I visited a secondary school's robotics club. They enter the FIRST Tech Challenge and need one robot a year, early in the season, because the drivers learn on it. They want a small wheeled competition robot that grips foam cubes, lifts them and stacks them.

- **Cubes:** 152 mm each way, up to 120 g. The third has to go on top of two others, and the full lift may take 4 s.
- **Start box:** when a match starts, everything must lie inside a 457 mm cube. It may unfold afterwards.
- **Driving:** indoors on flat foam tiles, at 0.7 m/s or more, and it must turn on the spot.
- **Carrying:** one pupil carries it, so under 7 kg.
- **Power:** 12 V, to suit their charger. One charge must last four matches of two and a half minutes, and pupils change the battery between matches. One switch must cut every drive.
- **Control:** their phone runs the program. It measures 130 x 66 x 9 mm and has a micro USB socket at one end.
- **Existing stock:** the club owns construction parts with 8 mm holes every 16 mm and 3.7 mm holes on 16 mm circles round them, plus 3/16 inch axles and 6-32 screws. New pieces must bolt to these.
- **Electronics:** the electronics class wants to build the power distribution and motor control itself. Official matches admit only approved control modules, so the class's boards are for practice.
- **Signs:** the team number must show on the right side and at the rear, on signs of at least 190 x 160 mm.
- **Price:** about 2,000 dollars for the one robot, bought parts included. There is nothing in that for tooling.

Pupils will assemble and repair it with hand tools. How it is made, and by whom, is open.

The designer's answer:

**Three cubes high from a 457 mm box**

Two cubes make a stack 304 mm high, so the third must rise further than that, from a robot that starts under 457 mm. I set the lift at 320 mm.

A swinging arm is the first candidate. For 320 mm of rise over 45 degrees either side of level it needs 320 / (2 sin 45°) = 226 mm of length. With 0.7 kg of gripper and carriage and a 0.12 kg cube, that is 8 N x 0.226 m = 1.8 N m, plus a linkage to keep the cube level. A 37 mm gearmotor of the class I can afford gives 0.55 N m lastingly. A straight lift on a cord asks far less of the motor. The moving mass, slide rails included, is about 1.14 kg, or 11 N. On a spool with the cord's middle at 6.5 mm radius that takes only 0.07 N m before friction.

The guide is a stock steel drawer slide, 45 x 350 mm with three rails. Folded, it stands from z 89 to 439; its stroke is 350 mm and I use 320. The price aim decides this: a guide made for one robot would cost far more than a drawer slide. The cord runs from the winch through a guide bracket, over a pulley at the top, and down to the foot of a plate on the moving rail. That foot's upper edge starts at z 92 and meets the pulley bracket at 412, which is the top stop.

The winch motor turns at 150 rpm, geared 1:1. The cord speed is π x 13 mm x 2.5 rev/s = 102 mm/s. With 65% passed on by gears, guide and pulley, the lasting pull is 0.65 x 0.55 / 0.0065 = 55 N against 11 N.

Stall is the hard case, because 2.2 N m puts 2.2 / 0.0065 = 338 N on the cord. On a 4.76 mm axle carried only by its two end cheeks, some 220 mm apart, the cord would make about 16.5 N m. With the flat, the section modulus is 9.2 mm³, so that means about 1,800 MPa. I therefore put a bushing beside the spool and another behind the gear, in bent brackets, and make the axle of quenched and tempered 42CrMo4. I estimate 450 MPa at stall, against a yield of about 900, and 0.2 mm of opening at the gear mesh, still to be tested. A hand caught under the top stop could feel nearly all of that pull less the lift's weight, 338 - 11 = 327 N, since well-running gears and pulley lose little. So the winch controller holds its motor to the lasting 1.4 A, which leaves a steady 0.55 / 0.0065 - 11 = 74 N. The axle stays sized for the full stall, in case that limit fails.

**Driving and turning**

Four plain wheels would scrub in every turn. With half of 57 N on the front pair, grip of 0.8 and a 288 mm wheelbase, turning takes 28 x 0.8 x 0.288 = 6.5 N m. The two rear motors lastingly give 10.6 N each at the floor, 342 mm apart, which is 3.6 N m. So the front wheels carry free rollers across their rims, and two motors both drive and steer. Four driven wheels would need two more motors, or a chain on each side.

Each front wheel is two discs of ten bought rollers, a quarter turn apart. That staggers them by 18 degrees, so one disc's rollers cover the other's gaps. The 104 mm wheels run at 0.82 m/s.

Each drive motor is clamped on top of its rail and turns the axle through two 40-tooth gears. Direct drive would save the gears, but every knock on a wheel would reach the gearbox. Here it goes into the axle and two bronze bushings in the rail's walls. If the whole weight lands on the outer disc of one front wheel, the axle sees 57 N x 28 mm / 9.2 mm³ = 173 MPa. The motor's shaft sits 7 mm off its middle, so turning the motor in its slit clamp sets the mesh.

The frame is two 416 mm channels, 256 mm apart between centres, with three cross members on top. The battery sits at the rear. About the front axle its 0.58 kg at 240 mm outweighs the gripper and cube, 0.82 kg at about 108 mm.

**Fingers that fold**

Straight ahead, the pads reach x 493, too long for the start box, so the fingers must fold inward. One servo with a linkage across the gripper would do, but for one robot a second bought servo is less work. The shafts stand 176 mm apart, eleven hole pitches. With the fingers straight, the pad faces are about 142 mm apart, so each foam pad gives some 5 mm on a cube and stays nearly parallel to it. At its lasting 0.2 N m a servo presses with 0.2 / 0.042 = 4.8 N at the pad's middle. Holding 1.2 N between two pads then needs friction of only 0.12, and the pads are wrapped in latex.

**Making one of everything**

One robot pays for no mould or die. Rails, brackets, strips and plates are 2 mm aluminium 5052-H32, laser cut and bent where needed, most with the club's hole pattern. Finger angles are 1 mm galvanised steel. Gears, hubs, spool and pulley are turned from 6061-T6, and the gears are then hobbed. The motor clamps are milled from the same alloy. Wheel centres, roller discs, the phone holder and the electronics cases are nylon powder prints in PA12, which need no draft. Tyres are cut from rubber sheet and glued on, with square edges.

**Wiring and building**

A 12 V, 3 Ah pack feeds a fuse, a keyed plug, the main switch, a second 20 A fuse and six outlets. Three controllers run the wheels, servos and winch. Three stalled motors would draw 13.8 A even without the winch's limit, and the 5 V and 6 V converters at full load under 4 A more, so the 20 A main fuse holds. A resettable fuse in each motor lead opens on a long stall. The servo leads hang in loops beside the mast and are tied near its top, so they follow the lift.

I bolt up the frame first, then axles, motors and wheels, then winch, mast and slide. The moving rail is pulled right out to reach the slide's screws. Gripper, posts, electronics and signs follow. Each case is closed on the bench and unbolts without being opened.

**Against the hand-over note**

- **Third cube on two:** to be tested. The end switch stops the lift about 5 mm early, leaving 11 mm over the stack. The brackets have play, and each degree of droop costs about 3 mm at the cube's front edge. Beyond 3 degrees the brackets must be stiffened.
- **Lift in 4 s:** met at 320 / 102 = 3.1 s. As routed, some 120 mm of cord lies slack at the bottom, and winding it in with the cube already gripped would add 1.2 s, which makes 4.3 s. So at switch-on the program winds the cord in until the end switch goes off, 5 mm up, lowers the lift those 5 mm by the encoder and stops every later descent there, with the cord taut. Pupils must push the lift right down before they switch on, because from higher up the program would take a wrong height for the bottom.
- **457 mm box:** met as drawn, at 456 long, 376 wide and 456 high, but only with both fingers turned in 100 degrees from straight ahead; at 90 degrees they stick out too far. One millimetre is little, so tie tails must be laid flat. Bends and screw play could use it up, so the built robot isn't shown to fit: their sum must be worked out, and if it passes 1 mm, the brackets that carry the servos must be shortened for length, or the upright wire whisker for height.
- **0.7 m/s:** met at π x 0.104 x 2.5 = 0.82 without load. Slowing to 0.7 would take 0.14 x 2.2 = 0.3 N m per motor, or 12 N of drag, far more than flat tiles give.
- **Turning on the spot:** to be tested on the tiles. It pivots about the rear axle, so the gripper swings wide.
- **Under 7 kg:** the budget is 5.8 kg. The pieces may add up to 6.2, so it is to be weighed.
- **12 V and four matches:** met. Three motors at 1.4 A plus 2 A for the rest, over ten minutes, take about 1 Ah of 3.
- **Battery change:** to be tested; it has two releasable ties and one plug.
- **One switch:** met. There is no brake, so a raised lift would sink when power goes. A relay on the winch controller's board, held open only while that board is powered, therefore shorts the motor's leads; the lift then creeps down at about 102 x 11 / 338 = 3 mm/s. Its contact bears 5 A, and the motor can drive at most its stall current of 4.6 A through it.
- **Phone:** met, in a pocket 130.8 mm long.
- **Existing stock:** met; the frame, brackets and hubs share its holes, axles and screws.
- **Signs:** met at 216 x 182 mm.
- **Class-built electronics:** met for practice, missed for official matches. The model has no mounts for approved modules; which ones the club will use, where they fit and how their leads run has still to be worked out. They must also hold the winch motor to 1.4 A and short its leads when power goes, as the class's board does; until that is settled, a hand could feel the 327 N in official matches and a raised lift could sink.
- **Hand tools:** hex keys, a screwdriver and spanners do for the screws and nuts, but the six clinch nuts and eight clinch studs need a press; the sheet shop must set them.
- **Early in the season:** not shown; delivery times must be asked for with the prices.
- **Price:** not costed. The drawer slide, stock motors and servos, sheet-cut tyres and tool-free processes serve it. Prices for all pieces must be added up before anything is ordered; if they pass 2,000 dollars, the club's own parts replace made ones wherever they fit.

Two more weaknesses stay open. A push of more than about 10 N on a pad, an estimate, bends the thin brackets and crossbar, so drivers must not ram with the fingers, and the program must not close them so far that a servo stalls, at 14 N. Before release, the brackets and crossbar must be made strong enough to bear at least that. The gripper's middle also lies 24 mm right of the mast, which drivers must allow for unless the wrists are moved; the club has yet to say whether that will do.

design.py (build123d, millimetres) builds the pieces and their assembly, and ends with product, the parts list, where each made piece names the folder of its shop programs. Its other words: bodies: what moves as one, the first standing still; joins: how the copies of a body hold; joints: a tree, each at 0 in the pose drawn; stops: copies that meet at the end of a range; couples: gears, screws, belts and cables; followers: pushed along until they touch; rolls: how it runs on the floor; cables: drawn only; order: each copy with the way it comes from, and how far; show: about six seconds of the product at work; along: threaded on before the wire is fixed; yearly: how many are made in a year; spec: the ratings, loads, sizes and flows of such a product; drives: what moves each axis; tools: tool points with their payload. Part 1 of 4:

FILE: design.py
"""FTC competition robot with a cord lift and a two-finger gripper.

x runs forward from the rear ends of the rails, y to the robot's left, z up from the floor.
"""

import math
from collections import namedtuple
from functools import cache

from build123d import *


X, Y, Z = Vector(1, 0, 0), Vector(0, 1, 0), Vector(0, 0, 1)
RIGHT, LEFT = -1, 1
SIDES = (RIGHT, LEFT)
SIDE_NAME = {RIGHT: "right", LEFT: "left"}
ON_BASE = (Align.CENTER, Align.CENTER, Align.MIN)
UNDER_BASE = (Align.CENTER, Align.CENTER, Align.MAX)

# TETRIX MAX building system: hole pattern and sheet sections
PITCH = 16
LARGE_HOLE = 8
SMALL_HOLE = 3.7  # clears a 6-32 screw
PRINTED_HOLE, PRINTED_PILOT = 4, 8.2  # the same two holes in printed pieces
RING = 8  # radius of the circle of small holes
DIAGONAL = RING * math.cos(math.radians(45))
SHEET = 2
BEND = 2  # inner radius
CHANNEL = 32
FLAT_W = 27
BAR_W, BAR_L = 16, 288
ANGLE_LEG = 16
L_REACH = 18  # outer face of an L bracket to the rosette of its other leg
C_TIP = 12  # rosette of a C bracket to the tip of its flange
INSIDE_C = CHANNEL - 2 * SHEET
NEST_PLAY = 0.3  # a side, where one bent piece goes into another

# 6-32 UNC screws and kep nuts; M4 set screws in hubs, M3 in collars. What has no kep nut is set with medium thread lock.
THREAD, THREAD_PITCH = 3.5, 0.794
HEAD_D, HEAD_H, HEAD_KEY = 5.7, 3.5, 2.8
BUTTON_D, BUTTON_H, BUTTON_KEY = 6.6, 1.8, 2
SHORT, MEDIUM, CLAMP, BUTTON, WHEEL_SCREW, CASE_SCREW, NUT = "Short screw", "Medium screw", "Clamp screw", "Button screw", "Omni screw", "Case screw", "Kep nut"
HORN_SCREW, GEAR_SCREW, LONG, SET_SCREW, COLLAR_SCREW, SLIDE_SCREW = [f"{name} screw, thread lock" for name in ("Horn", "Gear", "Long", "Set", "Collar", "Slide")]
STUD, SWITCH_SCREW, LOCK_NUT = "Clinch stud", "Switch screw", "Lock nut"  # M3
SCREW_L = {SHORT: 7.9, HORN_SCREW: 7.9, BUTTON: 9.5, MEDIUM: 12.7, GEAR_SCREW: 12.7, LONG: 19, CLAMP: 28.6, WHEEL_SCREW: 6.5, CASE_SCREW: 13, SET_SCREW: 5, COLLAR_SCREW: 4,
           SLIDE_SCREW: 6, STUD: 10, SWITCH_SCREW: 10}
STUD_HOLE, CLINCH_HOLE, M3_HOLE = 3, 5.4, 3.4  # for M3 clinch studs, M4 clinch nuts and M3 screws
NUT_AF, NUT_H, NUT_WASHER_D, NUT_WASHER_H = 7.9, 3.5, 8, 0.7
SET_THREAD = {SET_SCREW: (4, 0.7), COLLAR_SCREW: (3, 0.5)}  # diameter, pitch
HEAD_SEAT_D, HEAD_SINK = 6, 1.5  # shallow counterbore
WASHER_T = 0.8

# Chassis
WHEEL_R = 52
RAIL_L, RAIL_Y = 416, 128
RAIL_TOP = WHEEL_R + CHANNEL / 2
RAIL_IN, RAIL_OUT = RAIL_Y - CHANNEL // 2, RAIL_Y + CHANNEL // 2
CROSS_L = 2 * RAIL_OUT
REAR_CROSS_X, WINCH_CROSS_X = 144, 288
MAST_CROSS_X = WINCH_CROSS_X + CHANNEL
DECK = RAIL_TOP + CHANNEL  # top of the cross members
STRIP_TOP = RAIL_TOP + SHEET
BATTERY_X = 96
BAR_XS, BAR_Y = (168, 248), -8
REAR_AXLE_X, FRONT_AXLE_X = 48, 336

# Axles and what sits on them
AXLE_D, AXLE_FLAT, AXLE_L = 4.76, 1.9, 100  # TETRIX 3/16 inch axle; the flat is measured from the axis
AXLE_BORE = 4.8
REAR_AXLE_END, FRONT_AXLE_END = 188, 186
BUSH_D, BUSH_L, BUSH_FLANGE_D, BUSH_FLANGE = 7.9, 7, 9.5, 1.6
SPACER_D, SPACER_BORE, SPACER_L = 9.5, 5, 3.2
END_PLAY = 0.2
COLLAR_D, COLLAR_L = 10, 7
HUB_D, HUB_L, PILOT_D, PILOT_L = 24, 8, 7.9, 2.5
HUB_HOLES = [(RING * math.cos(math.radians(a)), RING * math.sin(math.radians(a))) for a in (45, 135, 225, 315)]
LEAD_IN, BORE_LEAD_IN = 0.4, 0.3
MODULE, TEETH, PRESSURE_ANGLE, BACKLASH, GEAR_T = 0.8, 40, 20, 0.08, 6
GEAR_CENTRES = MODULE * TEETH
GEAR_Y = RAIL_OUT + BUSH_FLANGE + SPACER_L + END_PLAY  # inner face of the gears and of the omni wheels

# Gearmotors and their clamps
GEARBOX_D, GEARBOX_L, CAN_D, CAN_L = 37, 26, 35, 54
SHAFT_OFFSET, SHAFT_D, SHAFT_FLAT, SHAFT_L = 7, 6, 2.5, 24
HUB_FACE = 21  # gearbox face to gear
ENCODER_D, ENCODER_L = 21, 11
TERMINAL_X, TERMINAL_L, TAB = 11, 6, (0.8, 4.8)
FLAG_BODY, FLAG_REACH = (4.4, 15, 8), 11  # insulated flag receptacle, and its tab to its lead's end
CLAMP_L, CLAMP_T, CLAMP_SPAN = 72, 12, 64
CLAMP_RISE, CLAMP_EAR, CLAMP_BLEND = 22.5, 20, 4
CLAMP_BORE = 37.05
SLIT, SLIT_Z = 1.5, 12
CLAMP_X, CLAMP_Y = PITCH - DIAGONAL + CLAMP_SPAN / 2, RAIL_Y - DIAGONAL
MOTOR_RPM, MOTOR_RATED, MOTOR_STALL = 150, 0.55, 2.2

# Traction wheels
WHEEL_Y, WHEEL_W = 160, 22  # inner edge, width
RIM_R, RIM_IN_R, TYRE_R = 44, 36, 49
WEB_AT, WEB_T = GEAR_Y + GEAR_T + HUB_L - WHEEL_Y, 4
WEB_HOLE, WEB_HOLE_R = 6, 24
TREAD_T, TREAD_W, TREAD_GAP = WHEEL_R - TYRE_R, 10, 0.4
TREAD_ANGLE = 359

# Omni wheels
ROLLERS, ROLLER_D, ROLLER_L, ROLLER_PLAY = 10, 16, 20, 0.4
CORE_D, CORE_BORE, CORE_L = 6, 3.1, 20.4  # a roller's hard core runs on the pin and keeps the rubber off the pocket's walls
ROLLER_R = WHEEL_R - ROLLER_D / 2  # circle of the pins
PIN_D, PIN_L = 3, 26
HALF_T, HALF_R = 5, 50.5
HALF_SCREW_R, HALF_SCREW_SEAT = 29, 2
HALF_SCREW_ANGLES = (0, 120, 240)
DISC_YS = (GEAR_Y + HALF_T, GEAR_Y + 3 * HALF_T + HUB_L)

# Winch
WINCH_X, WINCH_Z = WINCH_CROSS_X - RING, DECK + L_REACH + PITCH
WINCH_AXLE_Y, WINCH_AXLE_L = -152, 288
CHEEK_FEET = (-120, 104)
SPOOL_BEARING_Y, GEAR_BEARING_Y = -3 * PITCH, 3 * PITCH  # backs of the brackets that carry the axle beside its two loads
BEARING_FOOT, BEARING_TOP, BEARING_HOLES = 30, 8, [(PITCH, 0), (PITCH + RING, RING), (PITCH + RING, -RING)]
BEARING_ROOM = SHEET + BUSH_FLANGE + END_PLAY  # a bracket's back to what turns beside it
BED_Y = 64
WINCH_MOTOR_X = WINCH_X - CLAMP_SPAN / 2
SPOOL_CORE, SPOOL_FLANGE_D, SPOOL_W, SPOOL_FLANGE, SPOOL_BOSS = 11, 19, 30, 2, 8
CORD_D, CORD_HOLE, CORD_HOLE_R = 2, 2.5, 6.9
CORD_PER_DEGREE = math.pi * (SPOOL_CORE + CORD_D) / 360

# Mast: a stock drawer slide 45 x 350 with three rails, screwed on by the holes that it is sold with
UPRIGHT_L, UPRIGHT_NECK = 96, 4
SLIDE_X, SLIDE_FOOT = MAST_CROSS_X + CHANNEL / 2, 89
SLIDE_W, SLIDE_L, SLIDE_DEEP, SLIDE_T, SLIDE_BALL, SLIDE_TRAVEL = 45, 350, 12.7, 1.2, 3.5, 350
SLIDE_MIDDLE_W, SLIDE_INNER_W, SLIDE_BALL_AT = 37.4, 29.8, 7.6
SLIDE_FRONT, SLIDE_TOP = SLIDE_X + SLIDE_DEEP, SLIDE_FOOT + SLIDE_L
FIXED_RAIL_ZS, MOVING_RAIL_ZS = [SLIDE_TOP - down for down in (37, 165, 325)], [SLIDE_TOP - down for down in (35, 175, 315)]
SLIDE_HOLE, SLIDE_SLOT, ACCESS_HOLE, RAIL_START, STOP_W, STOP_H = 4.5, 10, 10, 3, 4, 6
LIFT = 320  # a 152 mm cube clears a stack of two
GUIDE_Y, GUIDE_Z = -2 * PITCH, 378
PULLEY_X, PULLEY_Z = 348, 429
PULLEY_D, PULLEY_ROOT, PULLEY_HALF, PULLEY_LIP, PULLEY_FLOOR, PULLEY_BORE = 30, 24, 5, 1.5, 1.5, 6
DIMPLE_D, DIMPLE_DEEP = 4, 0.3
SLEEVE_D, SLEEVE_FLANGE_D, SLEEVE_FLANGE, SLEEVE_L = 5.95, 9, 2, 12.3
PULLEY_BRACKET_Y, PULLEY_BRACKET_Z, PULLEY_BRACKET_BACK, PULLEY_BRACKET_ARM = -29, 412, 62, 24  # its lower edge is the lift's top stop
PULLEY_Y = PULLEY_BRACKET_Y - SLEEVE_FLANGE - 0.1 - PULLEY_HALF
GUY_EYE = (27.5, 433)  # y and z in the pulley bracket
GUIDE_STUDS, BRACKET_STUDS = [(0, GUIDE_Z + s * RING) for s in SIDES], [(s * 14, z) for s in SIDES for z in (418, 433)]

# Carriage plate: it lies on the moving rail, and its foot is the cord's anchor
CARRIAGE_Z, FOOT_H, FOOT_GUSSET = 369, 16, 10
CARRIAGE_STUDS = [(0, CARRIAGE_Z + s * RING) for s in SIDES]
FOOT_TOP = PULLEY_BRACKET_Z - LIFT
EYE_D, EYE_Y, EYE_Z = 4, -36, FOOT_TOP - FOOT_H / 2
BACK_STOP_X, BACK_STOP_W = 368, 12  # keeps a cube ahead of the pulley
END_SWITCH_Y, END_SWITCH_Z = 31, EYE_Z + LIFT  # one magnet stands at the switch at each end of the stroke
END_SWITCH_BODY, END_SWITCH_FLANGE, END_SWITCH_HOLES = (23, 6.5, 6), (14, 3), [(-7, 7), (7, 7)]
MAGNET_D, MAGNET_H, MAGNET_ZS = 6, 3, (END_SWITCH_Z, EYE_Z)
SWITCH_EAR = 26

# Gripper
CROSSBAR_X = SLIDE_FRONT + CHANNEL  # its rear face
CARRIAGE_FRONT_REACH, CARRIAGE_FRONT_TIP = PITCH - SHEET, 5
WRIST_Y = {RIGHT: -7 * PITCH, LEFT: 4 * PITCH}  # and the servos' shafts: 176 apart, so that the opening fingers never pinch a 152 mm cube
STOP_YS = (-2 * PITCH, 2 * PITCH)
LAP_X, LAP_Z = CROSSBAR_X - SHEET + L_REACH, CARRIAGE_Z - L_REACH + SHEET
SERVO_BRACKET_X, SERVO_BRACKET_Z = LAP_X + L_REACH, 326
SERVO_BRACKET_H, SERVO_BRACKET_L, SERVO_BRACKET_LEG, SERVO_BRACKET_ROOF, SERVO_BRACKET_STEP = 34, 58, 28, 38, 22
WRIST_SCREW_Z = LAP_Z + SHEET - L_REACH
SERVO_L, SERVO_W, SERVO_EARS, SERVO_EAR_T, SERVO_HOLES = 39.8, 19.8, 54, 2.5, (48, 10)  # standard servo
SERVO_UP, SERVO_DOWN, SERVO_AXIS, SERVO_BOSS, SERVO_BOSS_H = 10, 26.7, 9.9, 13, 1.6
SERVO_MIDDLE = SERVO_AXIS - SERVO_L / 2
SERVO_OFF = 16.5  # back of the bracket to the servo's shaft
SERVO_RATED, SERVO_STALL, SERVO_SPEED = 0.2, 0.6, 330
HORN_D, HORN_T, HORN_FACE = 23, 3.5, 18
FINGER_X = SERVO_BRACKET_X + SERVO_OFF
SERVO_Z = SERVO_BRACKET_Z + SHEET + SERVO_EAR_T
HORN_Z = SERVO_Z - HORN_FACE
KNUCKLE_Z = HORN_Z - L_REACH
FINGER_ANGLE = {RIGHT: 55, LEFT: 90}  # turned inward from straight ahead
FINGER_CLOSED, FINGER_OPEN = 100, -80  # closed, the fingers fold into the 457 mm starting cube
LINK_N, BAR_N = L_REACH - 2 * SHEET, L_REACH - 3 * SHEET  # inner faces, measured outward from the servo's shaft
LINK_T = 2 * DIAGONAL  # first rosette of the link, measured along the finger
SPINE_T = LINK_T + 2 * PITCH + RING  # row of holes in the finger angle
SPINE_LEG, SPINE_SHEET, SPINE_EDGE, SPINE_SQUARE, SPINE_PITCH = 14, 1, 6.3, 4.6, 12.7  # VEX hole pattern
SPINE_ABOVE, SPINE_BELOW = 7, 16  # holes above and below the link's screw
SPINE_TAB_W, SPINE_TAB_L, SPINE_TAB_RISE = 10, 15, 4
GUSSET_Z = KNUCKLE_Z - 4 * PITCH
GUSSET_SCREW_Z = KNUCKLE_Z - 7 * SPINE_PITCH
GUSSET_OUTLINE = [(-1, 13), (-1, -13), (42, -32), (56, -32), (56, -18), (12, 13)]
PAD_T, PAD_W, PAD_Z, PAD_H, PAD_CORNER = 22, 40, 86, 152, 4
SPONGE, SCOURER = 25, 5
PAD_BACK = LINK_N - SPINE_SHEET
WRAP_H, WRAP_T, WRAP_TURNS = 106, 0.5, 7
BAND_Z = 252

# Posts, shelves and what they carry
POST_X = REAR_CROSS_X + CHANNEL / 2
POST_L, POST_TOP = 286, 356
POST_FEET = {RIGHT: -96, LEFT: 16}
POST_Y = {side: y - side * ANGLE_LEG / 2 for side, y in POST_FEET.items()}
SHELF_X, SHELF_L, SHELF_TOP = 112, 144, 276
CORD_POST_Z, CLEAT_Z = 308, 180  # lowest rosettes of the rear post and of the flat below it
HARD_POINT_ZS = (396, 364)
HARD_POINT_L, HARD_POINT_W, HARD_POINT_H, HARD_POINT_BASE = 30, 9, 12, 4
PLATE_L, PLATE_Z, PLATE_H, PLATE_SCREW_ZS = 92, 98, 152, (156, 236)
CRADLE_X, CRADLE_Z, CRADLE_L = 112, DECK + CHANNEL, 160
PHONE_X, PHONE_Z, PHONE_SIZE, PHONE_CORNER, PHONE_TIE_AT, PHONE_TIE_W = 144, 131, (130, 66, 9), 9, 32, 3.6
HOLDER_BACK, HOLDER_SEAT, HOLDER_WALL, HOLDER_LIP, HOLDER_PLAY, HOLDER_TOP = 4.5, 2.5, 3, 8, 0.4, 25
HOLDER_DEEP = HOLDER_BACK + PHONE_SIZE[2] + HOLDER_PLAY + HOLDER_WALL
HOLDER_HOLES = [(s * 2.5 * PITCH, CRADLE_Z + PITCH - PHONE_Z) for s in SIDES]
BATTERY_Y, CELL_D, CELL_H = -52, 23, 44
WHISKER_AT, WHISKER_D, WHISKER_EYE, WHISKER_L = (240, WHEEL_R + RING), 2, 3, 392
WHISKER_TAIL = 6  # beyond the hook round its screw

# Cases: size of the base, width and top of the cover, fixing holes, board screws, board
Case = namedtuple("Case", "length width cover_w top fixings screws board")
HUB = Case(104, 92, 84, 27, [(x, y) for x in (-45, 35) for y in (-40, 40)], [(x, y) for x in (-45, 45) for y in (-27, 27)], (98, 78))
MODULE_CASE = Case(72, 72, 68, 24, [(x, y) for x in (-24, 24) for y in (-32, 32)], [(x, y) for x in (-29, 29) for y in (-20, 20)], (66, 49))
BASE_H, WALL, BOARD_T, BOSS_D, SCALLOP_R, CASE_SEAT = 8, 2, 1.6, 7, 5, 3
BOARD_TOP = BASE_H + BOARD_T
BOARD_HOLE, BOARD_CORNER = 3.2, 2
HUB_AT = (189, -40)
CONTROLLER_X, CONTROLLER_ZS = 212, (212, 137)  # wheel and servo controllers
WINCH_CONTROLLER_AT = (336, 96)
POLE, POLE_L, POLE_LAP, POLE_PIN = 7.9, 24.6, 8, 2  # Anderson Powerpole 15/45 housing
HUB_OUTLETS = [(x, y) for y in (-27, -13) for x in (-9.5, 9, 27.5)]
HUB_USED = (3, 4, 2)  # outlets of the wheel, servo and winch controllers
MOTOR_POLES = [(17, -18), (0, -18), (-17, -18)]  # supply, motor 1, motor 2
SERVO_POLES = [(-12, -18)]
RELAY_AT, RELAY_BODY = (-17, -4), (20, 10, 10.6)  # beside the winch motor's outlet
ENCODER_HEADERS, SERVO_HEADERS = [(12, 20), (-12, 20)], [(-12, 20), (12, 20)]
HEADER_PITCH, HEADER_DEEP, HEADER_H, HEADER_PLUG_H = 2.54, 5, 8, 12
USB_A, USB_MINI, USB_MICRO = (13.1, 5.8, 14), (7.7, 4, 9), (7.7, 2.6, 8.4)  # width, height and depth of the sockets
USB_FLARE, USB_FLARE_L = 0.7, 0.8  # the lips of an A socket stand out all round its mouth
HUB_USB = [((HUB.length / 2, y), 0) for y in (-16, 0, 16)] + [((18, HUB.cover_w / 2), 90)]
HUB_HOST = ((2, HUB.cover_w / 2 - WALL), 90)
MODULE_USB = ((MODULE_CASE.length / 2 - WALL, 0), 0)
USB_MINI_PORT = (10, 5.5)  # notch for the plug's grip
SWITCH_Y, SWITCH_BODY, SWITCH_BEZEL = -4, (14, 13, 14), (2, 16, 16)
SWITCH_AT, SWITCH_PINS = (SWITCH_BODY[0] / 2 - HUB.length / 2, SWITCH_Y), [(2, 3.5), (2, -3.5)]
FUSE_AT, FUSE_HOLDER, FUSE_BODY = (-32, -19), (19.8, 6.7, 10.2), (19, 5, 12)  # low ATO holder, Keystone 3557-2
FUSE_PINS, FUSE_PIN_HOLE = [(u, v) for u in (-6.73, 6.73) for v in (-1.7, 1.7)], 1.7
CUT_OUT, SHRINK_SLEEVE = (14, 8, 20), (6.2, 5.4, 20)
WIRE_D, USB_D, THIN_D = 2.4, 3.5, 1.3
BATTERY_FUSE_BODY = (26, 12, 30)  # inline ATO holder with its cap
BATTERY_PADS = [(-30, 4), (-30, 14)]

# Placards and cable ties
PLACARD_L, PLACARD_H, CARD_T, PAPER_T, TIE_HOLE, TIE_MARGIN = 216, 182, 3, 0.5, 4, 11
PLACARD_T = CARD_T + PAPER_T
SIDE_PLACARD_AT, SIDE_LEAN = (60, -140, DECK + 0.43), 7
REAR_FOOT_X, REAR_FOOT_Z, REAR_LEAN, REAR_TIE_UP, REAR_TOP_TIE_UP = 2, 43, 11, 8.8, 147
STAY_TAB, STAY_H, STAY_TIE_AT, STAY_SCREW_XS = 22, 16, 10, (40, 56)  # the rear placard's stay on the phone cradle
STAY_OUT = RAIL_IN - PLACARD_L / 2
STAY_Z, FOOT_TIE_X, FOOT_TIE_UP, REAR_TIE_Y = 255, REAR_CROSS_X - RING, 9, 100
TIE_W, TIE_T, TIE_HEAD, TIE_ROOM, POST_TIE_Z = 2.5, 1, (4.5, 4), 5, 282


def polar(radius, angle):
    return (radius * math.cos(math.radians(angle)), radius * math.sin(math.radians(angle)))


def at(origin, x_dir=X, z_dir=Z):
    return Plane(origin=origin, x_dir=x_dir, z_dir=z_dir).location


# ---------------------------------------------------------------- perforated sheet

def pattern(first, last, every=4, origin=0):
    """The TETRIX holes along X from station first to station last, with a rosette at every fourth."""
    large, small = [], set()
    for k in range(first, last + 1):
        count = 8 if k % every == 0 else 4 if every == 4 and k % 2 == 0 else 2
        large.append((origin + k * PITCH, 0))
        for i in range(count):
            u, v = polar(RING, 360 * i / count)
            small.add((round(origin + k * PITCH + u, 6), round(v, 6) + 0))
    with BuildSketch() as holes:
        with Locations(*large):
            Circle(LARGE_HOLE / 2)
        with Locations(*sorted(small)):
            Circle(SMALL_HOLE / 2)
    return holes.sketch


def small_holes(places):
    with BuildSketch() as holes:
        with Locations(*places):
            Circle(SMALL_HOLE / 2)
    return holes.sketch


def l_section(foot, upright, thick=SHEET, radius=BEND):
    with BuildSketch() as section:
        Polygon((0, 0), (foot, 0), (foot, thick), (thick, thick), (thick, upright), (0, upright), align=None)
        fillet(section.vertices().sort_by_distance((0, 0, 0))[0], radius + thick)
        fillet(section.vertices().sort_by_distance((thick, thick, 0))[0], radius)
    return section.sketch


def u_section(span, leg):
    with BuildSketch() as section:
        Rectangle(span, leg, align=(Align.CENTER, Align.MIN))
        fillet(section.vertices().group_by(Axis.Y)[0], BEND + SHEET)
        with Locations((0, SHEET)):
            Rectangle(span - 2 * SHEET, leg, align=(Align.CENTER, Align.MIN), mode=Mode.SUBTRACT)
        fillet([v for v in section.vertices() if abs(v.Y - SHEET) < 1e-6], BEND)
    return section.sketch


def round_end(tip):
    """What is cut off a leg along X to end it in a half circle at tip."""
    with BuildSketch() as corners:
        with Locations((tip - FLAT_W / 2, 0)):
            Rectangle(FLAT_W, FLAT_W + 2, align=(Align.MIN, Align.CENTER))
            Circle(FLAT_W / 2, mode=Mode.SUBTRACT)
    return corners.sketch


UPRIGHT_LEG = Plane((0, 0, 0), x_dir=Z, z_dir=X)


def flange_planes(span, along):
    return [Plane((0, s * span / 2, 0), x_dir=along, z_dir=Y * -s) for s in SIDES]


def channel(length):
    """Along X, its web on z = 0, open toward +Z."""
    holes = pattern(0, length // PITCH - 2, origin=PITCH - length / 2)
    with BuildPart() as piece:
        extrude(Plane.YZ * u_section(CHANNEL, CHANNEL), amount=length / 2, both=True)
        extrude(holes, amount=SHEET, dir=Z, mode=Mode.SUBTRACT)
        extrude(Plane.XZ * Pos(0, CHANNEL / 2, -CHANNEL) * holes, amount=2 * CHANNEL, dir=-Y, mode=Mode.SUBTRACT)
    return piece.part


def flat(first, last, every=4):
    with BuildPart() as piece:
        with BuildSketch():
            with Locations(((first + last) * PITCH / 2, 0)):
                SlotCenterToCenter((last - first) * PITCH, FLAT_W)
        extrude(amount=SHEET)
        extrude(pattern(first, last, every), amount=SHEET, dir=Z, mode=Mode.SUBTRACT)
    return piece.part


def l_bracket(stations):
    """Foot along +X with one rosette; upright along +Z with holes up to the given station."""
    foot, upright = L_REACH + FLAT_W / 2, L_REACH + stations * PITCH + FLAT_W / 2
    with BuildPart() as piece:
        extrude(Plane.XZ * l_section(foot + 1, upright + 1), amount=FLAT_W / 2, both=True)
        for plane, tip, last in ((Plane.XY, foot, 0), (UPRIGHT_LEG, upright, stations)):
            extrude(plane * round_end(tip), amount=SHEET, dir=plane.z_dir, mode=Mode.SUBTRACT)
            extrude(plane * pattern(0, last, 2, L_REACH), amount=SHEET, dir=plane.z_dir, mode=Mode.SUBTRACT)
    return piece.part


def c_bracket(span):
    web_holes = [polar(RING, a) for a in range(0, 360, 45) if span == CHANNEL or a % 180 != 90]
    with BuildPart() as piece:
        extrude(Plane.YZ * u_section(span, PITCH + C_TIP + 1), amount=FLAT_W / 2, both=True)
        Cylinder(LARGE_HOLE / 2, SHEET, align=ON_BASE, mode=Mode.SUBTRACT)
        extrude(small_holes(web_holes), amount=SHEET, dir=Z, mode=Mode.SUBTRACT)
        for plane in flange_planes(span, Z):
            extrude(plane * round_end(PITCH + C_TIP), amount=SHEET, dir=plane.z_dir, mode=Mode.SUBTRACT)
            extrude(plane * pattern(0, 0, origin=PITCH), amount=SHEET, dir=plane.z_dir, mode=Mode.SUBTRACT)
    return piece.part


def angle(length, along_x_leg, along_y_leg):
    """Along Z from 0, its legs toward +X and +Y, with holes at the given heights."""
    with BuildPart() as piece:
        extrude(l_section(ANGLE_LEG, ANGLE_LEG), amount=length, dir=Z)
        extrude(Plane.XZ * small_holes([(ANGLE_LEG / 2, z) for z in along_x_leg]), amount=SHEET, dir=Y, mode=Mode.SUBTRACT)
        extrude(Plane.YZ * small_holes([(ANGLE_LEG / 2, z) for z in along_y_leg]), amount=SHEET, dir=X, mode=Mode.SUBTRACT)
    return piece.part


@cache
def make_rail():
    return channel(RAIL_L)


@cache
def make_cross_member():
    return channel(CROSS_L)


@cache
def make_phone_cradle():
    return channel(CRADLE_L)


@cache
def make_mast_upright():
    """X is the height; the web lies on z = 0."""
    neck, web, ear = DECK + UPRIGHT_L + UPRIGHT_NECK, INSIDE_C / 2 - BEND, END_SWITCH_Y + SWITCH_EAR / 2
    with BuildPart() as upright:
        extrude(Plane.YZ.offset(DECK) * u_section(CHANNEL, CHANNEL), amount=UPRIGHT_L)
        with BuildSketch() as spine:
            half = [(neck - UPRIGHT_NECK, web), (neck, web), (neck + SLIDE_W / 2 - web, SLIDE_W / 2), (SLIDE_TOP, SLIDE_W / 2)]
            Polygon(*[(z, -y) for z, y in half], *half[::-1], align=None)
            with Locations((END_SWITCH_Z, 0)):
                Rectangle(SWITCH_EAR, ear, align=(Align.CENTER, Align.MIN))
            fillet([v for v in spine.vertices() if v.X > neck + 1], 3)
        extrude(amount=SHEET, dir=Z)
        extrude(Plane.XZ * Pos(0, CHANNEL / 2, -CHANNEL) * pattern(0, UPRIGHT_L // PITCH - 2, origin=DECK + PITCH), amount=2 * CHANNEL, dir=-Y, mode=Mode.SUBTRACT)
        extrude(pattern(1, UPRIGHT_L // PITCH - 2, origin=DECK + PITCH), amount=SHEET, dir=Z, mode=Mode.SUBTRACT)
        for places, d in (([(0, z) for z in FIXED_RAIL_ZS], CLINCH_HOLE), (GUIDE_STUDS + BRACKET_STUDS, STUD_HOLE),
                          ([(END_SWITCH_Y + v, END_SWITCH_Z + u) for u, v in END_SWITCH_HOLES], M3_HOLE)):
            with Locations(*[(z, y) for y, z in places]):
                Cylinder(d / 2, SHEET, align=ON_BASE, mode=Mode.SUBTRACT)
    return upright.part


@cache
def make_carriage_plate():
    """X runs to the robot's left and Y is the height. The cord's eye is at the right of its foot, the magnets' lugs are at the left."""
    foot, lug = FOOT_TOP - FOOT_H, END_SWITCH_Y + FOOT_H / 2
    back_stop = Plane((0, foot - BEND - SHEET, 0), x_dir=Y, z_dir=X)
    with BuildPart() as plate:
        with BuildSketch() as outline:
            with Locations((0, foot)):
                Rectangle(FLAT_W, END_SWITCH_Z + FOOT_H / 2 - foot, align=(Align.CENTER, Align.MIN))
            for z, right in zip(MAGNET_ZS, (0, EYE_Y - FOOT_H / 2)):
                with Locations(((lug + right) / 2, z)):
                    SlotOverall(lug - right, FOOT_H)
            fillet([v for v in outline.vertices() if abs(v.X + FLAT_W / 2) < 1e-6 and v.Y < END_SWITCH_Z], FOOT_GUSSET)
            fillet([v for v in outline.vertices() if abs(abs(v.X) - FLAT_W / 2) < 1e-6 and (v.X > 0 or v.Y > END_SWITCH_Z)], 4)
            for places, d in (([(0, z) for z in MOVING_RAIL_ZS], CLINCH_HOLE), (CARRIAGE_STUDS, STUD_HOLE), ([(EYE_Y, EYE_Z)], EYE_D),
                              ([(END_SWITCH_Y, z) for z in MAGNET_ZS], MAGNET_D + 0.1)):
                with Locations(*places):
                    Circle(d / 2, mode=Mode.SUBTRACT)
        extrude(amount=SHEET, dir=Z)
        extrude(back_stop * l_section(BEND + SHEET + 1, BACK_STOP_X - SLIDE_FRONT), amount=BACK_STOP_W, dir=-X)
    return plate.part


@cache
def make_stub_channel():
    return channel(CHANNEL)


@cache
def make_battery_strip():
    return flat(0, 2 * RAIL_Y // PITCH)


@cache
def make_long_flat():
    return flat(0, 8)


@cache
def make_short_flat():
    return flat(0, 4)


@cache
def make_finger_link():
    return flat(0, 2, every=2)


@cache
def make_crossbar():
    return flat(WRIST_Y[RIGHT] // PITCH, WRIST_Y[LEFT] // PITCH)


@cache
def make_narrow_bar():
    with BuildPart() as bar:
        with BuildSketch():
            RectangleRounded(BAR_L, BAR_W, 1.5)
            with GridLocations(PITCH, 0, BAR_L // PITCH, 1):
                Circle(SMALL_HOLE / 2, mode=Mode.SUBTRACT)
        extrude(amount=SHEET)
    return bar.part


@cache
def make_l_bracket():
    return l_bracket(0)


@cache
def make_winch_cheek():
    return l_bracket(2)  # an L bracket and a flat bracket in one


@cache
def make_winch_bearing():
    """Foot along +X; the upright narrows to the bushing's hole."""
    height, shoulder = WINCH_Z - DECK, 2 * (BEND + SHEET)
    with BuildSketch() as outline:
        half = [(0, FLAT_W / 2), (shoulder, FLAT_W / 2), (height + BEARING_TOP, BEARING_TOP - 1)]
        Polygon(*[(u, -v) for u, v in half], *half[::-1], align=None)
        fillet(outline.vertices().group_by(Axis.X)[-1], BEARING_TOP - 2)
        with Locations((height, 0)):
            Circle(LARGE_HOLE / 2, mode=Mode.SUBTRACT)
    with BuildPart() as bracket:
        extrude(Plane.XZ * l_section(BEARING_FOOT, height + BEARING_TOP), amount=FLAT_W / 2, both=True)
        fillet(bracket.edges().filter_by(Axis.Z).group_by(Axis.X)[-1], 5)
        extrude(UPRIGHT_LEG * outline.sketch, amount=BEARING_FOOT, dir=X, mode=Mode.INTERSECT)
        extrude(small_holes(BEARING_HOLES), amount=SHEET, dir=Z, mode=Mode.SUBTRACT)
    return bracket.part


@cache
def make_inside_c_bracket():
    return c_bracket(INSIDE_C)


@cache
def make_carriage_front():
    """Goes between the carriage's flanges with play; its short tips end ahead of the carriage's nuts."""
    span = INSIDE_C - 2 * NEST_PLAY
    with BuildPart() as bracket:
        extrude(Plane.YZ * u_section(span, CARRIAGE_FRONT_REACH + CARRIAGE_FRONT_TIP), amount=FLAT_W / 2, both=True)
        fillet(bracket.edges().filter_by(Axis.Y).group_by(Axis.Z)[-1], CARRIAGE_FRONT_TIP)
        Cylinder(LARGE_HOLE / 2, SHEET, align=ON_BASE, mode=Mode.SUBTRACT)
        extrude(small_holes([(s * RING, 0) for s in SIDES]), amount=SHEET, dir=Z, mode=Mode.SUBTRACT)
        for plane in flange_planes(span, Z):
            extrude(plane * small_holes([(CARRIAGE_FRONT_REACH, s * RING) for s in SIDES]), amount=SHEET, dir=plane.z_dir, mode=Mode.SUBTRACT)
    return bracket.part


@cache
def make_mast_foot():
    return c_bracket(CHANNEL)


@cache
def make_post():
    heights = range(POST_L - PITCH // 2, PITCH // 2, -PITCH)
    return angle(POST_L, heights, heights)


@cache
def make_shelf():
    return angle(SHELF_L, range(PITCH // 2, SHELF_L, PITCH), range(PITCH, SHELF_L, PITCH))


@cache
def make_pulley_bracket():
    """Its back lies along +Y behind the upright, its arm along +X beside the slide; z = 0 is its lower edge."""
    with BuildPart() as bracket:
        extrude(l_section(PULLEY_BRACKET_ARM, PULLEY_BRACKET_BACK), amount=SLIDE_TOP - PULLEY_BRACKET_Z, dir=Z)
        fillet(bracket.edges().filter_by(Axis.Y).group_by(Axis.X)[-1] + bracket.edges().filter_by(Axis.X).group_by(Axis.Y)[-1], 4)
        extrude(Plane.XZ * small_holes([(PULLEY_X - SLIDE_X + 2 * SHEET, PULLEY_Z - PULLEY_BRACKET_Z)]), amount=SHEET, dir=Y, mode=Mode.SUBTRACT)
        with BuildSketch(Plane.YZ):
            with Locations(*[(y - PULLEY_BRACKET_Y, z - PULLEY_BRACKET_Z) for y, z in (*BRACKET_STUDS, GUY_EYE)]):
                Circle(M3_HOLE / 2)
        extrude(amount=SHEET, mode=Mode.SUBTRACT)
    return bracket.part


@cache
def make_servo_bracket():
    """Its back on z = 0; the fork that carries the servo is the flange at -Y, the roof the one at +Y."""
    floor = -SERVO_BRACKET_H / 2
    fork = Plane((0, floor, 0), x_dir=X, z_dir=-Y)
    with BuildPart() as bracket:
        extrude(Plane.YZ * u_section(SERVO_BRACKET_H, SERVO_BRACKET_LEG), amount=SERVO_BRACKET_L / 2, both=True)
        with Locations(*[(s * (SERVO_BRACKET_L + SERVO_BRACKET_ROOF) / 4, floor + SERVO_BRACKET_STEP, 0) for s in SIDES]):
            Box((SERVO_BRACKET_L - SERVO_BRACKET_ROOF) / 2, SERVO_BRACKET_H, SERVO_BRACKET_LEG, align=(Align.CENTER, Align.MIN, Align.MIN), mode=Mode.SUBTRACT)
        with Locations((0, floor, 0)):
            Box(SERVO_L + 0.6, BEND + SHEET + 1, SERVO_BRACKET_LEG, align=(Align.CENTER, Align.MIN, Align.MIN), mode=Mode.SUBTRACT)
        with BuildSketch(fork):
            with Locations((0, SERVO_OFF)):
                with GridLocations(*SERVO_HOLES, 2, 2):
                    Circle(SMALL_HOLE / 2)
        extrude(amount=-SHEET, mode=Mode.SUBTRACT)
        screw = floor + WRIST_SCREW_Z - SERVO_BRACKET_Z
        with BuildSketch():  # the wrist's two screws lie astride the servo's shaft, at either end
            with Locations((0, screw)):
                SlotCenterToCenter(-2 * (SERVO_MIDDLE + RING), SMALL_HOLE)
                with GridLocations(2 * (RING - SERVO_MIDDLE), 0, 2, 1):
                    Circle(SMALL_HOLE / 2)
            with Locations((0, screw + RING + 1)):
                Circle(LARGE_HOLE / 2)
        extrude(amount=SHEET, mode=Mode.SUBTRACT)
    return bracket.part


GUSSET_HOLES = [(DIAGONAL, DIAGONAL), (DIAGONAL, -DIAGONAL), (SPINE_T, GUSSET_SCREW_Z - GUSSET_Z)]


@cache
def make_finger_gusset():
    with BuildPart() as gusset:
        with BuildSketch() as outline:
            Polygon(*GUSSET_OUTLINE, align=None)
            fillet(outline.vertices(), 5)
        extrude(amount=SHEET, dir=Z)
        extrude(small_holes(GUSSET_HOLES), amount=SHEET, dir=Z, mode=Mode.SUBTRACT)
    return gusset.part


@cache
def make_right_finger_angle():
    """Upright, z = 0 at the link's screw; the pad lies on the leg along +X, from its -Y side."""
    top, foot = (SPINE_ABOVE + 0.5) * SPINE_PITCH, -(SPINE_BELOW + 0.5) * SPINE_PITCH
    squares = [(SPINE_LEG - SPINE_EDGE, k * SPINE_PITCH) for k in range(-SPINE_BELOW, SPINE_ABOVE + 1)]
    tab = Plane((SPINE_LEG, SPINE_SHEET, top + SPINE_TAB_RISE), x_dir=-Y, z_dir=X)
    with BuildPart() as spine:
        extrude(Pos(0, 0, foot) * l_section(SPINE_LEG, SPINE_LEG, SPINE_SHEET, SPINE_SHEET), amount=top - foot, dir=Z)
        extrude(tab * l_section(SPINE_TAB_L, SPINE_TAB_RISE, SPINE_SHEET, SPINE_SHEET), amount=SPINE_TAB_W, dir=-X)
        for plane, way in ((Plane.XZ, Y), (Plane.YZ, X)):
            with BuildSketch(plane):
                with Locations(*squares):
                    Rectangle(SPINE_SQUARE, SPINE_SQUARE)
            extrude(amount=SPINE_SHEET, dir=way, mode=Mode.SUBTRACT)
        with BuildSketch(Plane.YZ):
            with Locations((SPINE_LEG - SPINE_EDGE, top - SPINE_PITCH)):
                Rectangle(SPINE_SQUARE, SPINE_PITCH)  # the two top holes run into one slot
        extrude(amount=SPINE_SHEET, dir=X, mode=Mode.SUBTRACT)
    return spine.part


@cache
def make_left_finger_angle():
    with BuildPart() as spine:
        add(make_right_finger_angle())
        mirror(about=Plane.YZ, mode=Mode.REPLACE)
    return spine.part


@cache
def make_controller_plate():
    """Origin at its lower rear corner."""
    holes = [(ANGLE_LEG / 2, z - PLATE_Z) for z in PLATE_SCREW_ZS]
    holes += [(CONTROLLER_X - POST_X + u, z - PLATE_Z + v) for z in CONTROLLER_ZS for u, v in MODULE_CASE.fixings]
    with BuildPart() as plate:
        with BuildSketch():
            RectangleRounded(PLATE_L, PLATE_H, 4, align=(Align.MIN, Align.MIN))
        extrude(amount=SHEET)
        extrude(small_holes(holes), amount=SHEET, dir=Z, mode=Mode.SUBTRACT)
    return plate.part


@cache
def make_placard_stay():
    """Its tab lies along +X behind the rear placard; its leg runs forward along +Y and down to the phone cradle."""
    leaning = Rot(0, 0, REAR_LEAN)
    holes = [tuple((Pos(0, -REAR_TOP_TIE_UP) * leaning * Pos(x - REAR_FOOT_X, CRADLE_Z + PITCH - REAR_FOOT_Z)).position)[:2] for x in STAY_SCREW_XS]
    (near, low), (far, high), root, edge = *holes, BEND + SHEET, STAY_H / 2
    with BuildPart() as stay:
        extrude(l_section(STAY_TAB, root + 1), amount=edge, both=True)
        fillet(stay.edges().filter_by(Axis.Y).group_by(Axis.X)[-1], 4)
        with BuildSketch(Plane.YZ) as leg:
            Polygon((root, edge), (root, -edge), (root + 2, -edge), (near - edge, low - edge), (far + edge, high - edge), (far + edge, high + edge), (near, edge), align=None)
            fillet([v for v in leg.vertices() if v.X > root + 3], 4)
            with Locations(*holes, (STAY_TIE_AT, 0)):
                Circle(SMALL_HOLE / 2, mode=Mode.SUBTRACT)
        extrude(amount=SHEET, dir=X)
        extrude(Plane.XZ * small_holes([(STAY_OUT + TIE_MARGIN, 0)]), amount=SHEET, dir=Y, mode=Mode.SUBTRACT)
    return stay.part


# ---------------------------------------------------------------- drive parts

def set_screw_hole(height, reach, kind=SET_SCREW):
    """The tapped hole from the axis outward along +X."""
    with BuildPart() as hole:
        with Locations(Location((0, 0, height), (0, 90, 0))):
            Cylinder(SET_THREAD[kind][0] / 2, reach, align=ON_BASE)
    return hole.part


def through_bore(d, low, high):
    """Along Z, with a lead-in at each mouth."""
    r, mouth = d / 2, d / 2 + BORE_LEAD_IN
    with BuildPart() as hole:
        with BuildSketch(Plane.XZ):
            Polygon((0, low), (mouth, low), (r, low + BORE_LEAD_IN), (r, high - BORE_LEAD_IN), (mouth, high), (0, high), align=None)
        revolve()
    return hole.part


def ring(outside, bore, length):
    with BuildPart() as piece:
        Cylinder(outside / 2, length, align=ON_BASE)
        Cylinder(bore / 2, length, align=ON_BASE, mode=Mode.SUBTRACT)
    return piece.part


def hub(bore, hole):
    """TETRIX hub face: 8 mm pilot toward -Z, four holes on the 16 mm circle."""
    with BuildPart() as piece:
        Cylinder(HUB_D / 2, HUB_L, align=ON_BASE)
        Cylinder(PILOT_D / 2, PILOT_L, align=UNDER_BASE)
        chamfer(piece.edges().filter_by(GeomType.CIRCLE).filter_by(lambda e: e.radius > RING or e.center().Z < -1), LEAD_IN)
        add(through_bore(bore, -PILOT_L, HUB_L), mode=Mode.SUBTRACT)
        with Locations(*HUB_HOLES):
            Cylinder(hole / 2, HUB_L, align=ON_BASE, mode=Mode.SUBTRACT)
        add(set_screw_hole(HUB_L / 2, HUB_D), mode=Mode.SUBTRACT)
    return piece.part


@cache
def make_axle_hub():
    return hub(AXLE_BORE, THREAD)


@cache
def make_wheel_hub():
    return hub(AXLE_BORE, SMALL_HOLE)


@cache
def make_motor_hub():
    return hub(SHAFT_D, THREAD)


@cache
def make_collar():
    with BuildPart() as collar:
        Cylinder(COLLAR_D / 2, COLLAR_L, align=ON_BASE)
        chamfer(collar.edges().filter_by(GeomType.CIRCLE), LEAD_IN)
        add(through_bore(AXLE_BORE, 0, COLLAR_L), mode=Mode.SUBTRACT)
        add(set_screw_hole(COLLAR_L / 2, COLLAR_D, COLLAR_SCREW), mode=Mode.SUBTRACT)
    return collar.part


def flanged_sleeve(flange_d, flange, d, length, bore):
    """The flange stands on z = 0, the body points to -Z."""
    with BuildPart() as sleeve:
        Cylinder(flange_d / 2, flange, align=ON_BASE)
        Cylinder(d / 2, length, align=UNDER_BASE)
        chamfer(sleeve.edges().group_by(Axis.Z)[0], LEAD_IN)
        add(through_bore(bore, -length, flange), mode=Mode.SUBTRACT)
    return sleeve.part


@cache
def make_bushing():
    return flanged_sleeve(BUSH_FLANGE_D, BUSH_FLANGE, BUSH_D, BUSH_L, AXLE_BORE)


@cache
def make_pulley_sleeve():
    return flanged_sleeve(SLEEVE_FLANGE_D, SLEEVE_FLANGE, SLEEVE_D, SLEEVE_L - SLEEVE_FLANGE, SMALL_HOLE)


@cache
def make_axle_spacer():
    with BuildPart() as spacer:
        Cylinder(SPACER_D / 2, SPACER_L, align=ON_BASE)
        add(through_bore(SPACER_BORE, 0, SPACER_L), mode=Mode.SUBTRACT)
    return spacer.part


def axle(length):
    with BuildPart() as piece:
        Cylinder(AXLE_D / 2, length, align=ON_BASE)
        chamfer(piece.edges().filter_by(GeomType.CIRCLE), LEAD_IN)
        with Locations((AXLE_FLAT, 0, 0)):
            Box(AXLE_D, AXLE_D, length, align=(Align.MIN, Align.CENTER, Align.MIN), mode=Mode.SUBTRACT)
    return piece.part


@cache
def make_wheel_axle():
    return axle(AXLE_L)


@cache
def make_winch_axle():
    return axle(WINCH_AXLE_L)


@cache
def make_gear():
    """Involute spur gear with a tooth on +X."""
    pitch_r = MODULE * TEETH / 2
    base_r, root_r, tip_r = pitch_r * math.cos(math.radians(PRESSURE_ANGLE)), pitch_r - 1.25 * MODULE, pitch_r + MODULE

    def half_tooth(radius):
        involute = lambda a: math.tan(a) - a
        pressure = math.acos(min(base_r / radius, 1))
        return math.degrees((math.pi * MODULE / 2 - BACKLASH) / (2 * pitch_r) + involute(math.radians(PRESSURE_ANGLE)) - involute(pressure))

    with BuildPart() as gear:
        with BuildSketch():
            with BuildLine():
                for k in range(TEETH):
                    middle = 360 * k / TEETH
                    flanks = [[polar(r, middle + s * half_tooth(r)) for r in (root_r, pitch_r, tip_r)] for s in SIDES]
                    ThreePointArc(*flanks[0])
                    Line(flanks[0][-1], flanks[1][-1])
                    ThreePointArc(*flanks[1])
                    Line(flanks[1][0], polar(root_r, middle + 360 / TEETH - half_tooth(root_r)))
            make_face()
            with Locations(*HUB_HOLES):
                Circle(SMALL_HOLE / 2, mode=Mode.SUBTRACT)
        extrude(amount=GEAR_T, dir=Z)
        add(through_bore(LARGE_HOLE, 0, GEAR_T), mode=Mode.SUBTRACT)
    return gear.part


def clamp_outline():
    with BuildSketch() as outline:
        Rectangle(CLAMP_L, CLAMP_EAR, align=(Align.CENTER, Align.MIN))
        with Locations((0, CLAMP_RISE)):
            Circle(CLAMP_RISE)
        fillet([v for v in outline.vertices() if abs(v.Y - CLAMP_EAR) < 1e-6 and abs(v.X) < CLAMP_SPAN / 2], CLAMP_BLEND)
    return outline.sketch


@cache
def make_motor_clamp():
    """Stands on y = 0 with its bore along Z; the screw at -X draws the slit shut."""
    with BuildPart() as clamp:
        extrude(clamp_outline(), amount=CLAMP_T / 2, both=True)
        with Locations((0, CLAMP_RISE)):
            add(through_bore(CLAMP_BORE, -CLAMP_T / 2, CLAMP_T / 2), mode=Mode.SUBTRACT)
        with Locations((0, SLIT_Z)):
            Box(CLAMP_L, SLIT, CLAMP_T, align=(Align.MAX, Align.MIN, Align.CENTER), mode=Mode.SUBTRACT)
        extrude(Plane.XZ * small_holes([(s * CLAMP_SPAN / 2, 0) for s in SIDES]), amount=CLAMP_EAR, dir=Y, mode=Mode.SUBTRACT)
    return clamp.part


SPOOL_L = SPOOL_FLANGE + SPOOL_W + SPOOL_BOSS


@cache
def make_winch_spool():
    with BuildPart() as spool:
        Cylinder(SPOOL_FLANGE_D / 2, SPOOL_L, align=ON_BASE)
        chamfer(spool.edges().filter_by(GeomType.CIRCLE), LEAD_IN)
        with Locations((0, 0, SPOOL_FLANGE)):
            add(ring(SPOOL_FLANGE_D + 2, SPOOL_CORE, SPOOL_W), mode=Mode.SUBTRACT)
        add(through_bore(AXLE_BORE, 0, SPOOL_L), mode=Mode.SUBTRACT)
        add(set_screw_hole(SPOOL_L - SPOOL_BOSS / 2, SPOOL_FLANGE_D), mode=Mode.SUBTRACT)
        with Locations((-CORD_HOLE_R, 0, SPOOL_L - SPOOL_BOSS)):
            Cylinder(CORD_HOLE / 2, SPOOL_BOSS, align=ON_BASE, mode=Mode.SUBTRACT)  # the cord's end is knotted behind this hole
    return spool.part


PULLEY_PROFILE = [(PULLEY_ROOT / 2, 0), (PULLEY_ROOT / 2, PULLEY_FLOOR), (PULLEY_D / 2, PULLEY_HALF - PULLEY_LIP), (PULLEY_D / 2, PULLEY_HALF)]
PULLEY_CLEAR, PULLEY_TAPPED, PULLEY_DIMPLES = [[polar(RING, a) for a in angles] for angles in ((45, 225), (135, 315), (0, 90, 180, 270))]

@cache
def make_pulley_half():
    """Two of these, face to face on z = 0, make the sheave."""
    with BuildPart() as half:
        with BuildSketch(Plane.XZ):
            Polygon((0, 0), *PULLEY_PROFILE, (0, PULLEY_HALF), align=None)
        revolve()
        add(through_bore(PULLEY_BORE, 0, PULLEY_HALF), mode=Mode.SUBTRACT)
        for places, d in ((PULLEY_CLEAR, SMALL_HOLE), (PULLEY_TAPPED, THREAD)):
            with Locations(*places):
                Cylinder(d / 2, PULLEY_HALF, align=ON_BASE, mode=Mode.SUBTRACT)
        for places, d, deep in ((PULLEY_CLEAR, HEAD_SEAT_D, HEAD_SINK), (PULLEY_DIMPLES, DIMPLE_D, DIMPLE_DEEP)):
            with Locations(*[(x, y, PULLEY_HALF) for x, y in places]):
                Cylinder(d / 2, deep, align=UNDER_BASE, mode=Mode.SUBTRACT)
    return half.part


# ---------------------------------------------------------------- wheels

@cache
def make_wheel_centre():
    """z = 0 is its inner edge."""
    with BuildPart() as wheel:
        with BuildSketch(Plane.XZ) as section:
            Polygon((PRINTED_PILOT / 2, WEB_AT), (RIM_IN_R, WEB_AT), (RIM_IN_R + 1, 0), (RIM_R, 0), (RIM_R, WHEEL_W), (RIM_IN_R + 1, WHEEL_W),
                    (RIM_IN_R - 1, WEB_AT + WEB_T), (PRINTED_PILOT / 2, WEB_AT + WEB_T), align=None)
            fillet([section.vertices().sort_by_distance(p)[0] for p in ((RIM_IN_R + 1, WHEEL_W, 0), (RIM_IN_R - 1, WEB_AT + WEB_T, 0))], 4)
        revolve()
        with PolarLocations(WEB_HOLE_R, 8):
            Cylinder(WEB_HOLE / 2, WHEEL_W, align=ON_BASE, mode=Mode.SUBTRACT)
        with Locations(*HUB_HOLES):
            Cylinder(PRINTED_HOLE / 2, WHEEL_W, align=ON_BASE, mode=Mode.SUBTRACT)
    return wheel.part


def rolled_strip(radius, thick, width):
    with BuildPart() as strip:
        with BuildSketch(Plane.XZ):
            with Locations((radius, 0)):
                Rectangle(thick, width, align=(Align.MIN, Align.MIN))
        revolve(revolution_arc=TREAD_ANGLE)
    return strip.part


@cache
def make_tyre():
    return rolled_strip(RIM_R, TYRE_R - RIM_R, WHEEL_W)


@cache
def make_tread_strip():
    return rolled_strip(TYRE_R, TREAD_T, TREAD_W)


@cache
def make_omni_half():
    """Two of these, face to face on z = 0, trap ten pins."""
    with BuildPart() as half:
        Cylinder(HALF_R, HALF_T, align=ON_BASE)
        fillet(half.edges().group_by(Axis.Z)[-1], 3)
        with PolarLocations(ROLLER_R, ROLLERS):
            with Locations((-ROLLER_D / 2 - ROLLER_PLAY, 0, 0)):
                Box(2 * ROLLER_D, ROLLER_L + 2 * ROLLER_PLAY, HALF_T, align=(Align.MIN, Align.CENTER, Align.MIN), mode=Mode.SUBTRACT)
            Cylinder(PIN_D / 2, PIN_L + ROLLER_PLAY, rotation=(90, 0, 0), mode=Mode.SUBTRACT)
        Cylinder(PRINTED_PILOT / 2, HALF_T, align=ON_BASE, mode=Mode.SUBTRACT)
        with PolarLocations(RING, 8):
            Cylinder(PRINTED_HOLE / 2, HALF_T, align=ON_BASE, mode=Mode.SUBTRACT)
        with Locations(*[(*polar(HALF_SCREW_R, a), HALF_T) for a in HALF_SCREW_ANGLES]):
            CounterBoreHole(1.25, 2.4, HALF_T - HALF_SCREW_SEAT)
        with Locations(*[(*polar(HALF_SCREW_R, 180 - a), HALF_T) for a in HALF_SCREW_ANGLES]):
            Hole(0.85)
    return half.part


@cache
def make_roller():
    """A barrel along Z whose outline lies on the wheel's circle."""
    end_r = math.sqrt(WHEEL_R ** 2 - (ROLLER_L / 2) ** 2) - ROLLER_R
    with BuildPart() as roller:
        with BuildSketch(Plane.XZ) as section:
            with BuildLine():
                ThreePointArc((end_r, -ROLLER_L / 2), (ROLLER_D / 2, 0), (end_r, ROLLER_L / 2))
                Polyline((end_r, ROLLER_L / 2), (CORE_D / 2, ROLLER_L / 2), (CORE_D / 2, -ROLLER_L / 2), (end_r, -ROLLER_L / 2))
            make_face()
            fillet(section.vertices().group_by(Axis.X)[-1], 1)
        revolve()
    return roller.part


@cache
def make_roller_core():
    with BuildPart() as core:
        Cylinder(CORE_D / 2, CORE_L)
        add(through_bore(CORE_BORE, -CORE_L / 2, CORE_L / 2), mode=Mode.SUBTRACT)
    return core.part


# ---------------------------------------------------------------- pads, placards and small fittings

def pad_layer(thick, holes=()):
    with BuildPart() as layer:
        with BuildSketch():
            RectangleRounded(PAD_W, PAD_H, PAD_CORNER, align=(Align.MIN, Align.MIN))
            for place in holes:
                with Locations(place):
                    Circle(5.5, mode=Mode.SUBTRACT)
        extrude(amount=thick)
    return layer.part


@cache
def make_pad_sponge():
    return pad_layer(SPONGE)


@cache
def make_pad_scourer():
    return pad_layer(SCOURER, [(SPINE_T - PAD_T, GUSSET_SCREW_Z - PAD_Z)])  # room for the gusset's nut


SPINE_CORNER = SPINE_T - SPINE_EDGE + SPINE_LEG


def winding(outline, gap, thick):
    """The section of a band that lies gap outside a convex outline."""
    with BuildSketch() as core:
        Polygon(*outline, align=None)
    with BuildSketch() as band:
        add(offset(core.sketch, gap + thick, mode=Mode.PRIVATE))
        add(offset(core.sketch, gap, mode=Mode.PRIVATE), mode=Mode.SUBTRACT)
    return band.sketch


@cache
def make_pad_wrap():
    """Latex band, wound in overlapping turns round pad and angle. X along the finger, Y outward."""
    face, tip = PAD_BACK - SCOURER - SPONGE, PAD_BACK + SPINE_LEG
    outline = [(PAD_T, face), (PAD_T + PAD_W, face), (PAD_T + PAD_W, PAD_BACK), (SPINE_CORNER, tip), (SPINE_CORNER - SPINE_SHEET, tip), (PAD_T, PAD_BACK)]
    step = WRAP_H / WRAP_TURNS
    with BuildPart() as laps:
        extrude(winding(outline, 0.2, 2 * WRAP_T), amount=WRAP_H / 2, both=True)
        with Locations(*[Location((PAD_T + PAD_W / 2, 0, (k - (WRAP_TURNS - 1) / 2) * step), (5, 10, 0)) for k in range(WRAP_TURNS)]):
            Box(4 * PAD_W, 4 * PAD_W, 0.6 * step, mode=Mode.SUBTRACT)
    with BuildPart() as wrap:
        extrude(winding(outline, 0.02, WRAP_T), amount=WRAP_H / 2, both=True)
        add(laps.part)
    return wrap.part


@cache
def make_rubber_band():
    """Four turns round the finger angle."""
    with BuildPart() as band:
        extrude(winding([(0, 0), (SPINE_LEG, 0), (SPINE_LEG, SPINE_SHEET), (SPINE_SHEET, SPINE_LEG), (0, SPINE_LEG)], 0.02, 0.5), amount=4, both=True)
        for z in (-4, -1.8, 0.4, 2.6):
            extrude(Pos(0, 0, z) * winding([(0, 0), (SPINE_LEG, 0), (SPINE_LEG, SPINE_SHEET), (SPINE_SHEET, SPINE_LEG), (0, SPINE_LEG)], 0.3, 1.1), amount=1.4, dir=Z)
    return band.part


STAY_UP = (STAY_Z - SIDE_PLACARD_AT[2]) / math.cos(math.radians(SIDE_LEAN))
SIDE_EDGE_TIES = [((TIE_MARGIN, 143), 180), ((PLACARD_L - TIE_MARGIN, 141), 0), ((202, TIE_MARGIN), 270)]  # hole, heading to the edge
REAR_EDGE_TIES = [((PLACARD_L - TIE_MARGIN, REAR_TOP_TIE_UP), 0)]
SIDE_PLACARD_HOLES = [hole for hole, _ in SIDE_EDGE_TIES] + [(FOOT_TIE_X - SIDE_PLACARD_AT[0], FOOT_TIE_UP)] + [
    (POST_X + ANGLE_LEG / 2 + s * (ANGLE_LEG + TIE_T) / 2 - SIDE_PLACARD_AT[0], STAY_UP) for s in SIDES]
REAR_PLACARD_HOLES = [hole for hole, _ in REAR_EDGE_TIES] + [(TIE_MARGIN, REAR_TOP_TIE_UP)] + [(PLACARD_L / 2 + s * REAR_TIE_Y, REAR_TIE_UP) for s in SIDES]


def placard(thick, holes):
    with BuildPart() as sheet:
        with BuildSketch():
            Rectangle(PLACARD_L, PLACARD_H, align=(Align.MIN, Align.MIN))
            with Locations(*holes):
                Circle(TIE_HOLE / 2, mode=Mode.SUBTRACT)
        extrude(amount=thick)
    return sheet.part


@cache
def make_side_placard_card():
    return placard(CARD_T, SIDE_PLACARD_HOLES)


@cache
def make_side_placard_sheet():
    return placard(PAPER_T, SIDE_PLACARD_HOLES)


@cache
def make_rear_placard_card():
    return placard(CARD_T, REAR_PLACARD_HOLES)


@cache
def make_rear_placard_sheet():
    return placard(PAPER_T, REAR_PLACARD_HOLES)


@cache
def make_hard_point():
    """Connector block with two cross holes, on an oval foot."""
    with BuildPart() as block:
        with BuildSketch():
            SlotOverall(HARD_POINT_L, HARD_POINT_W + 5)
        extrude(amount=2)
        Box(HARD_POINT_L, HARD_POINT_W, HARD_POINT_H, align=ON_BASE)
        with Locations((0, 0, HARD_POINT_BASE)):
            Box(BUTTON_D + 1, HARD_POINT_W, HARD_POINT_H, align=ON_BASE, mode=Mode.SUBTRACT)
        with Locations(*[(s * 9, 0, 7) for s in SIDES]):
            Cylinder(3, HARD_POINT_W, rotation=(90, 0, 0), mode=Mode.SUBTRACT)
        Cylinder(SMALL_HOLE / 2, HARD_POINT_BASE, align=ON_BASE, mode=Mode.SUBTRACT)
    return block.part
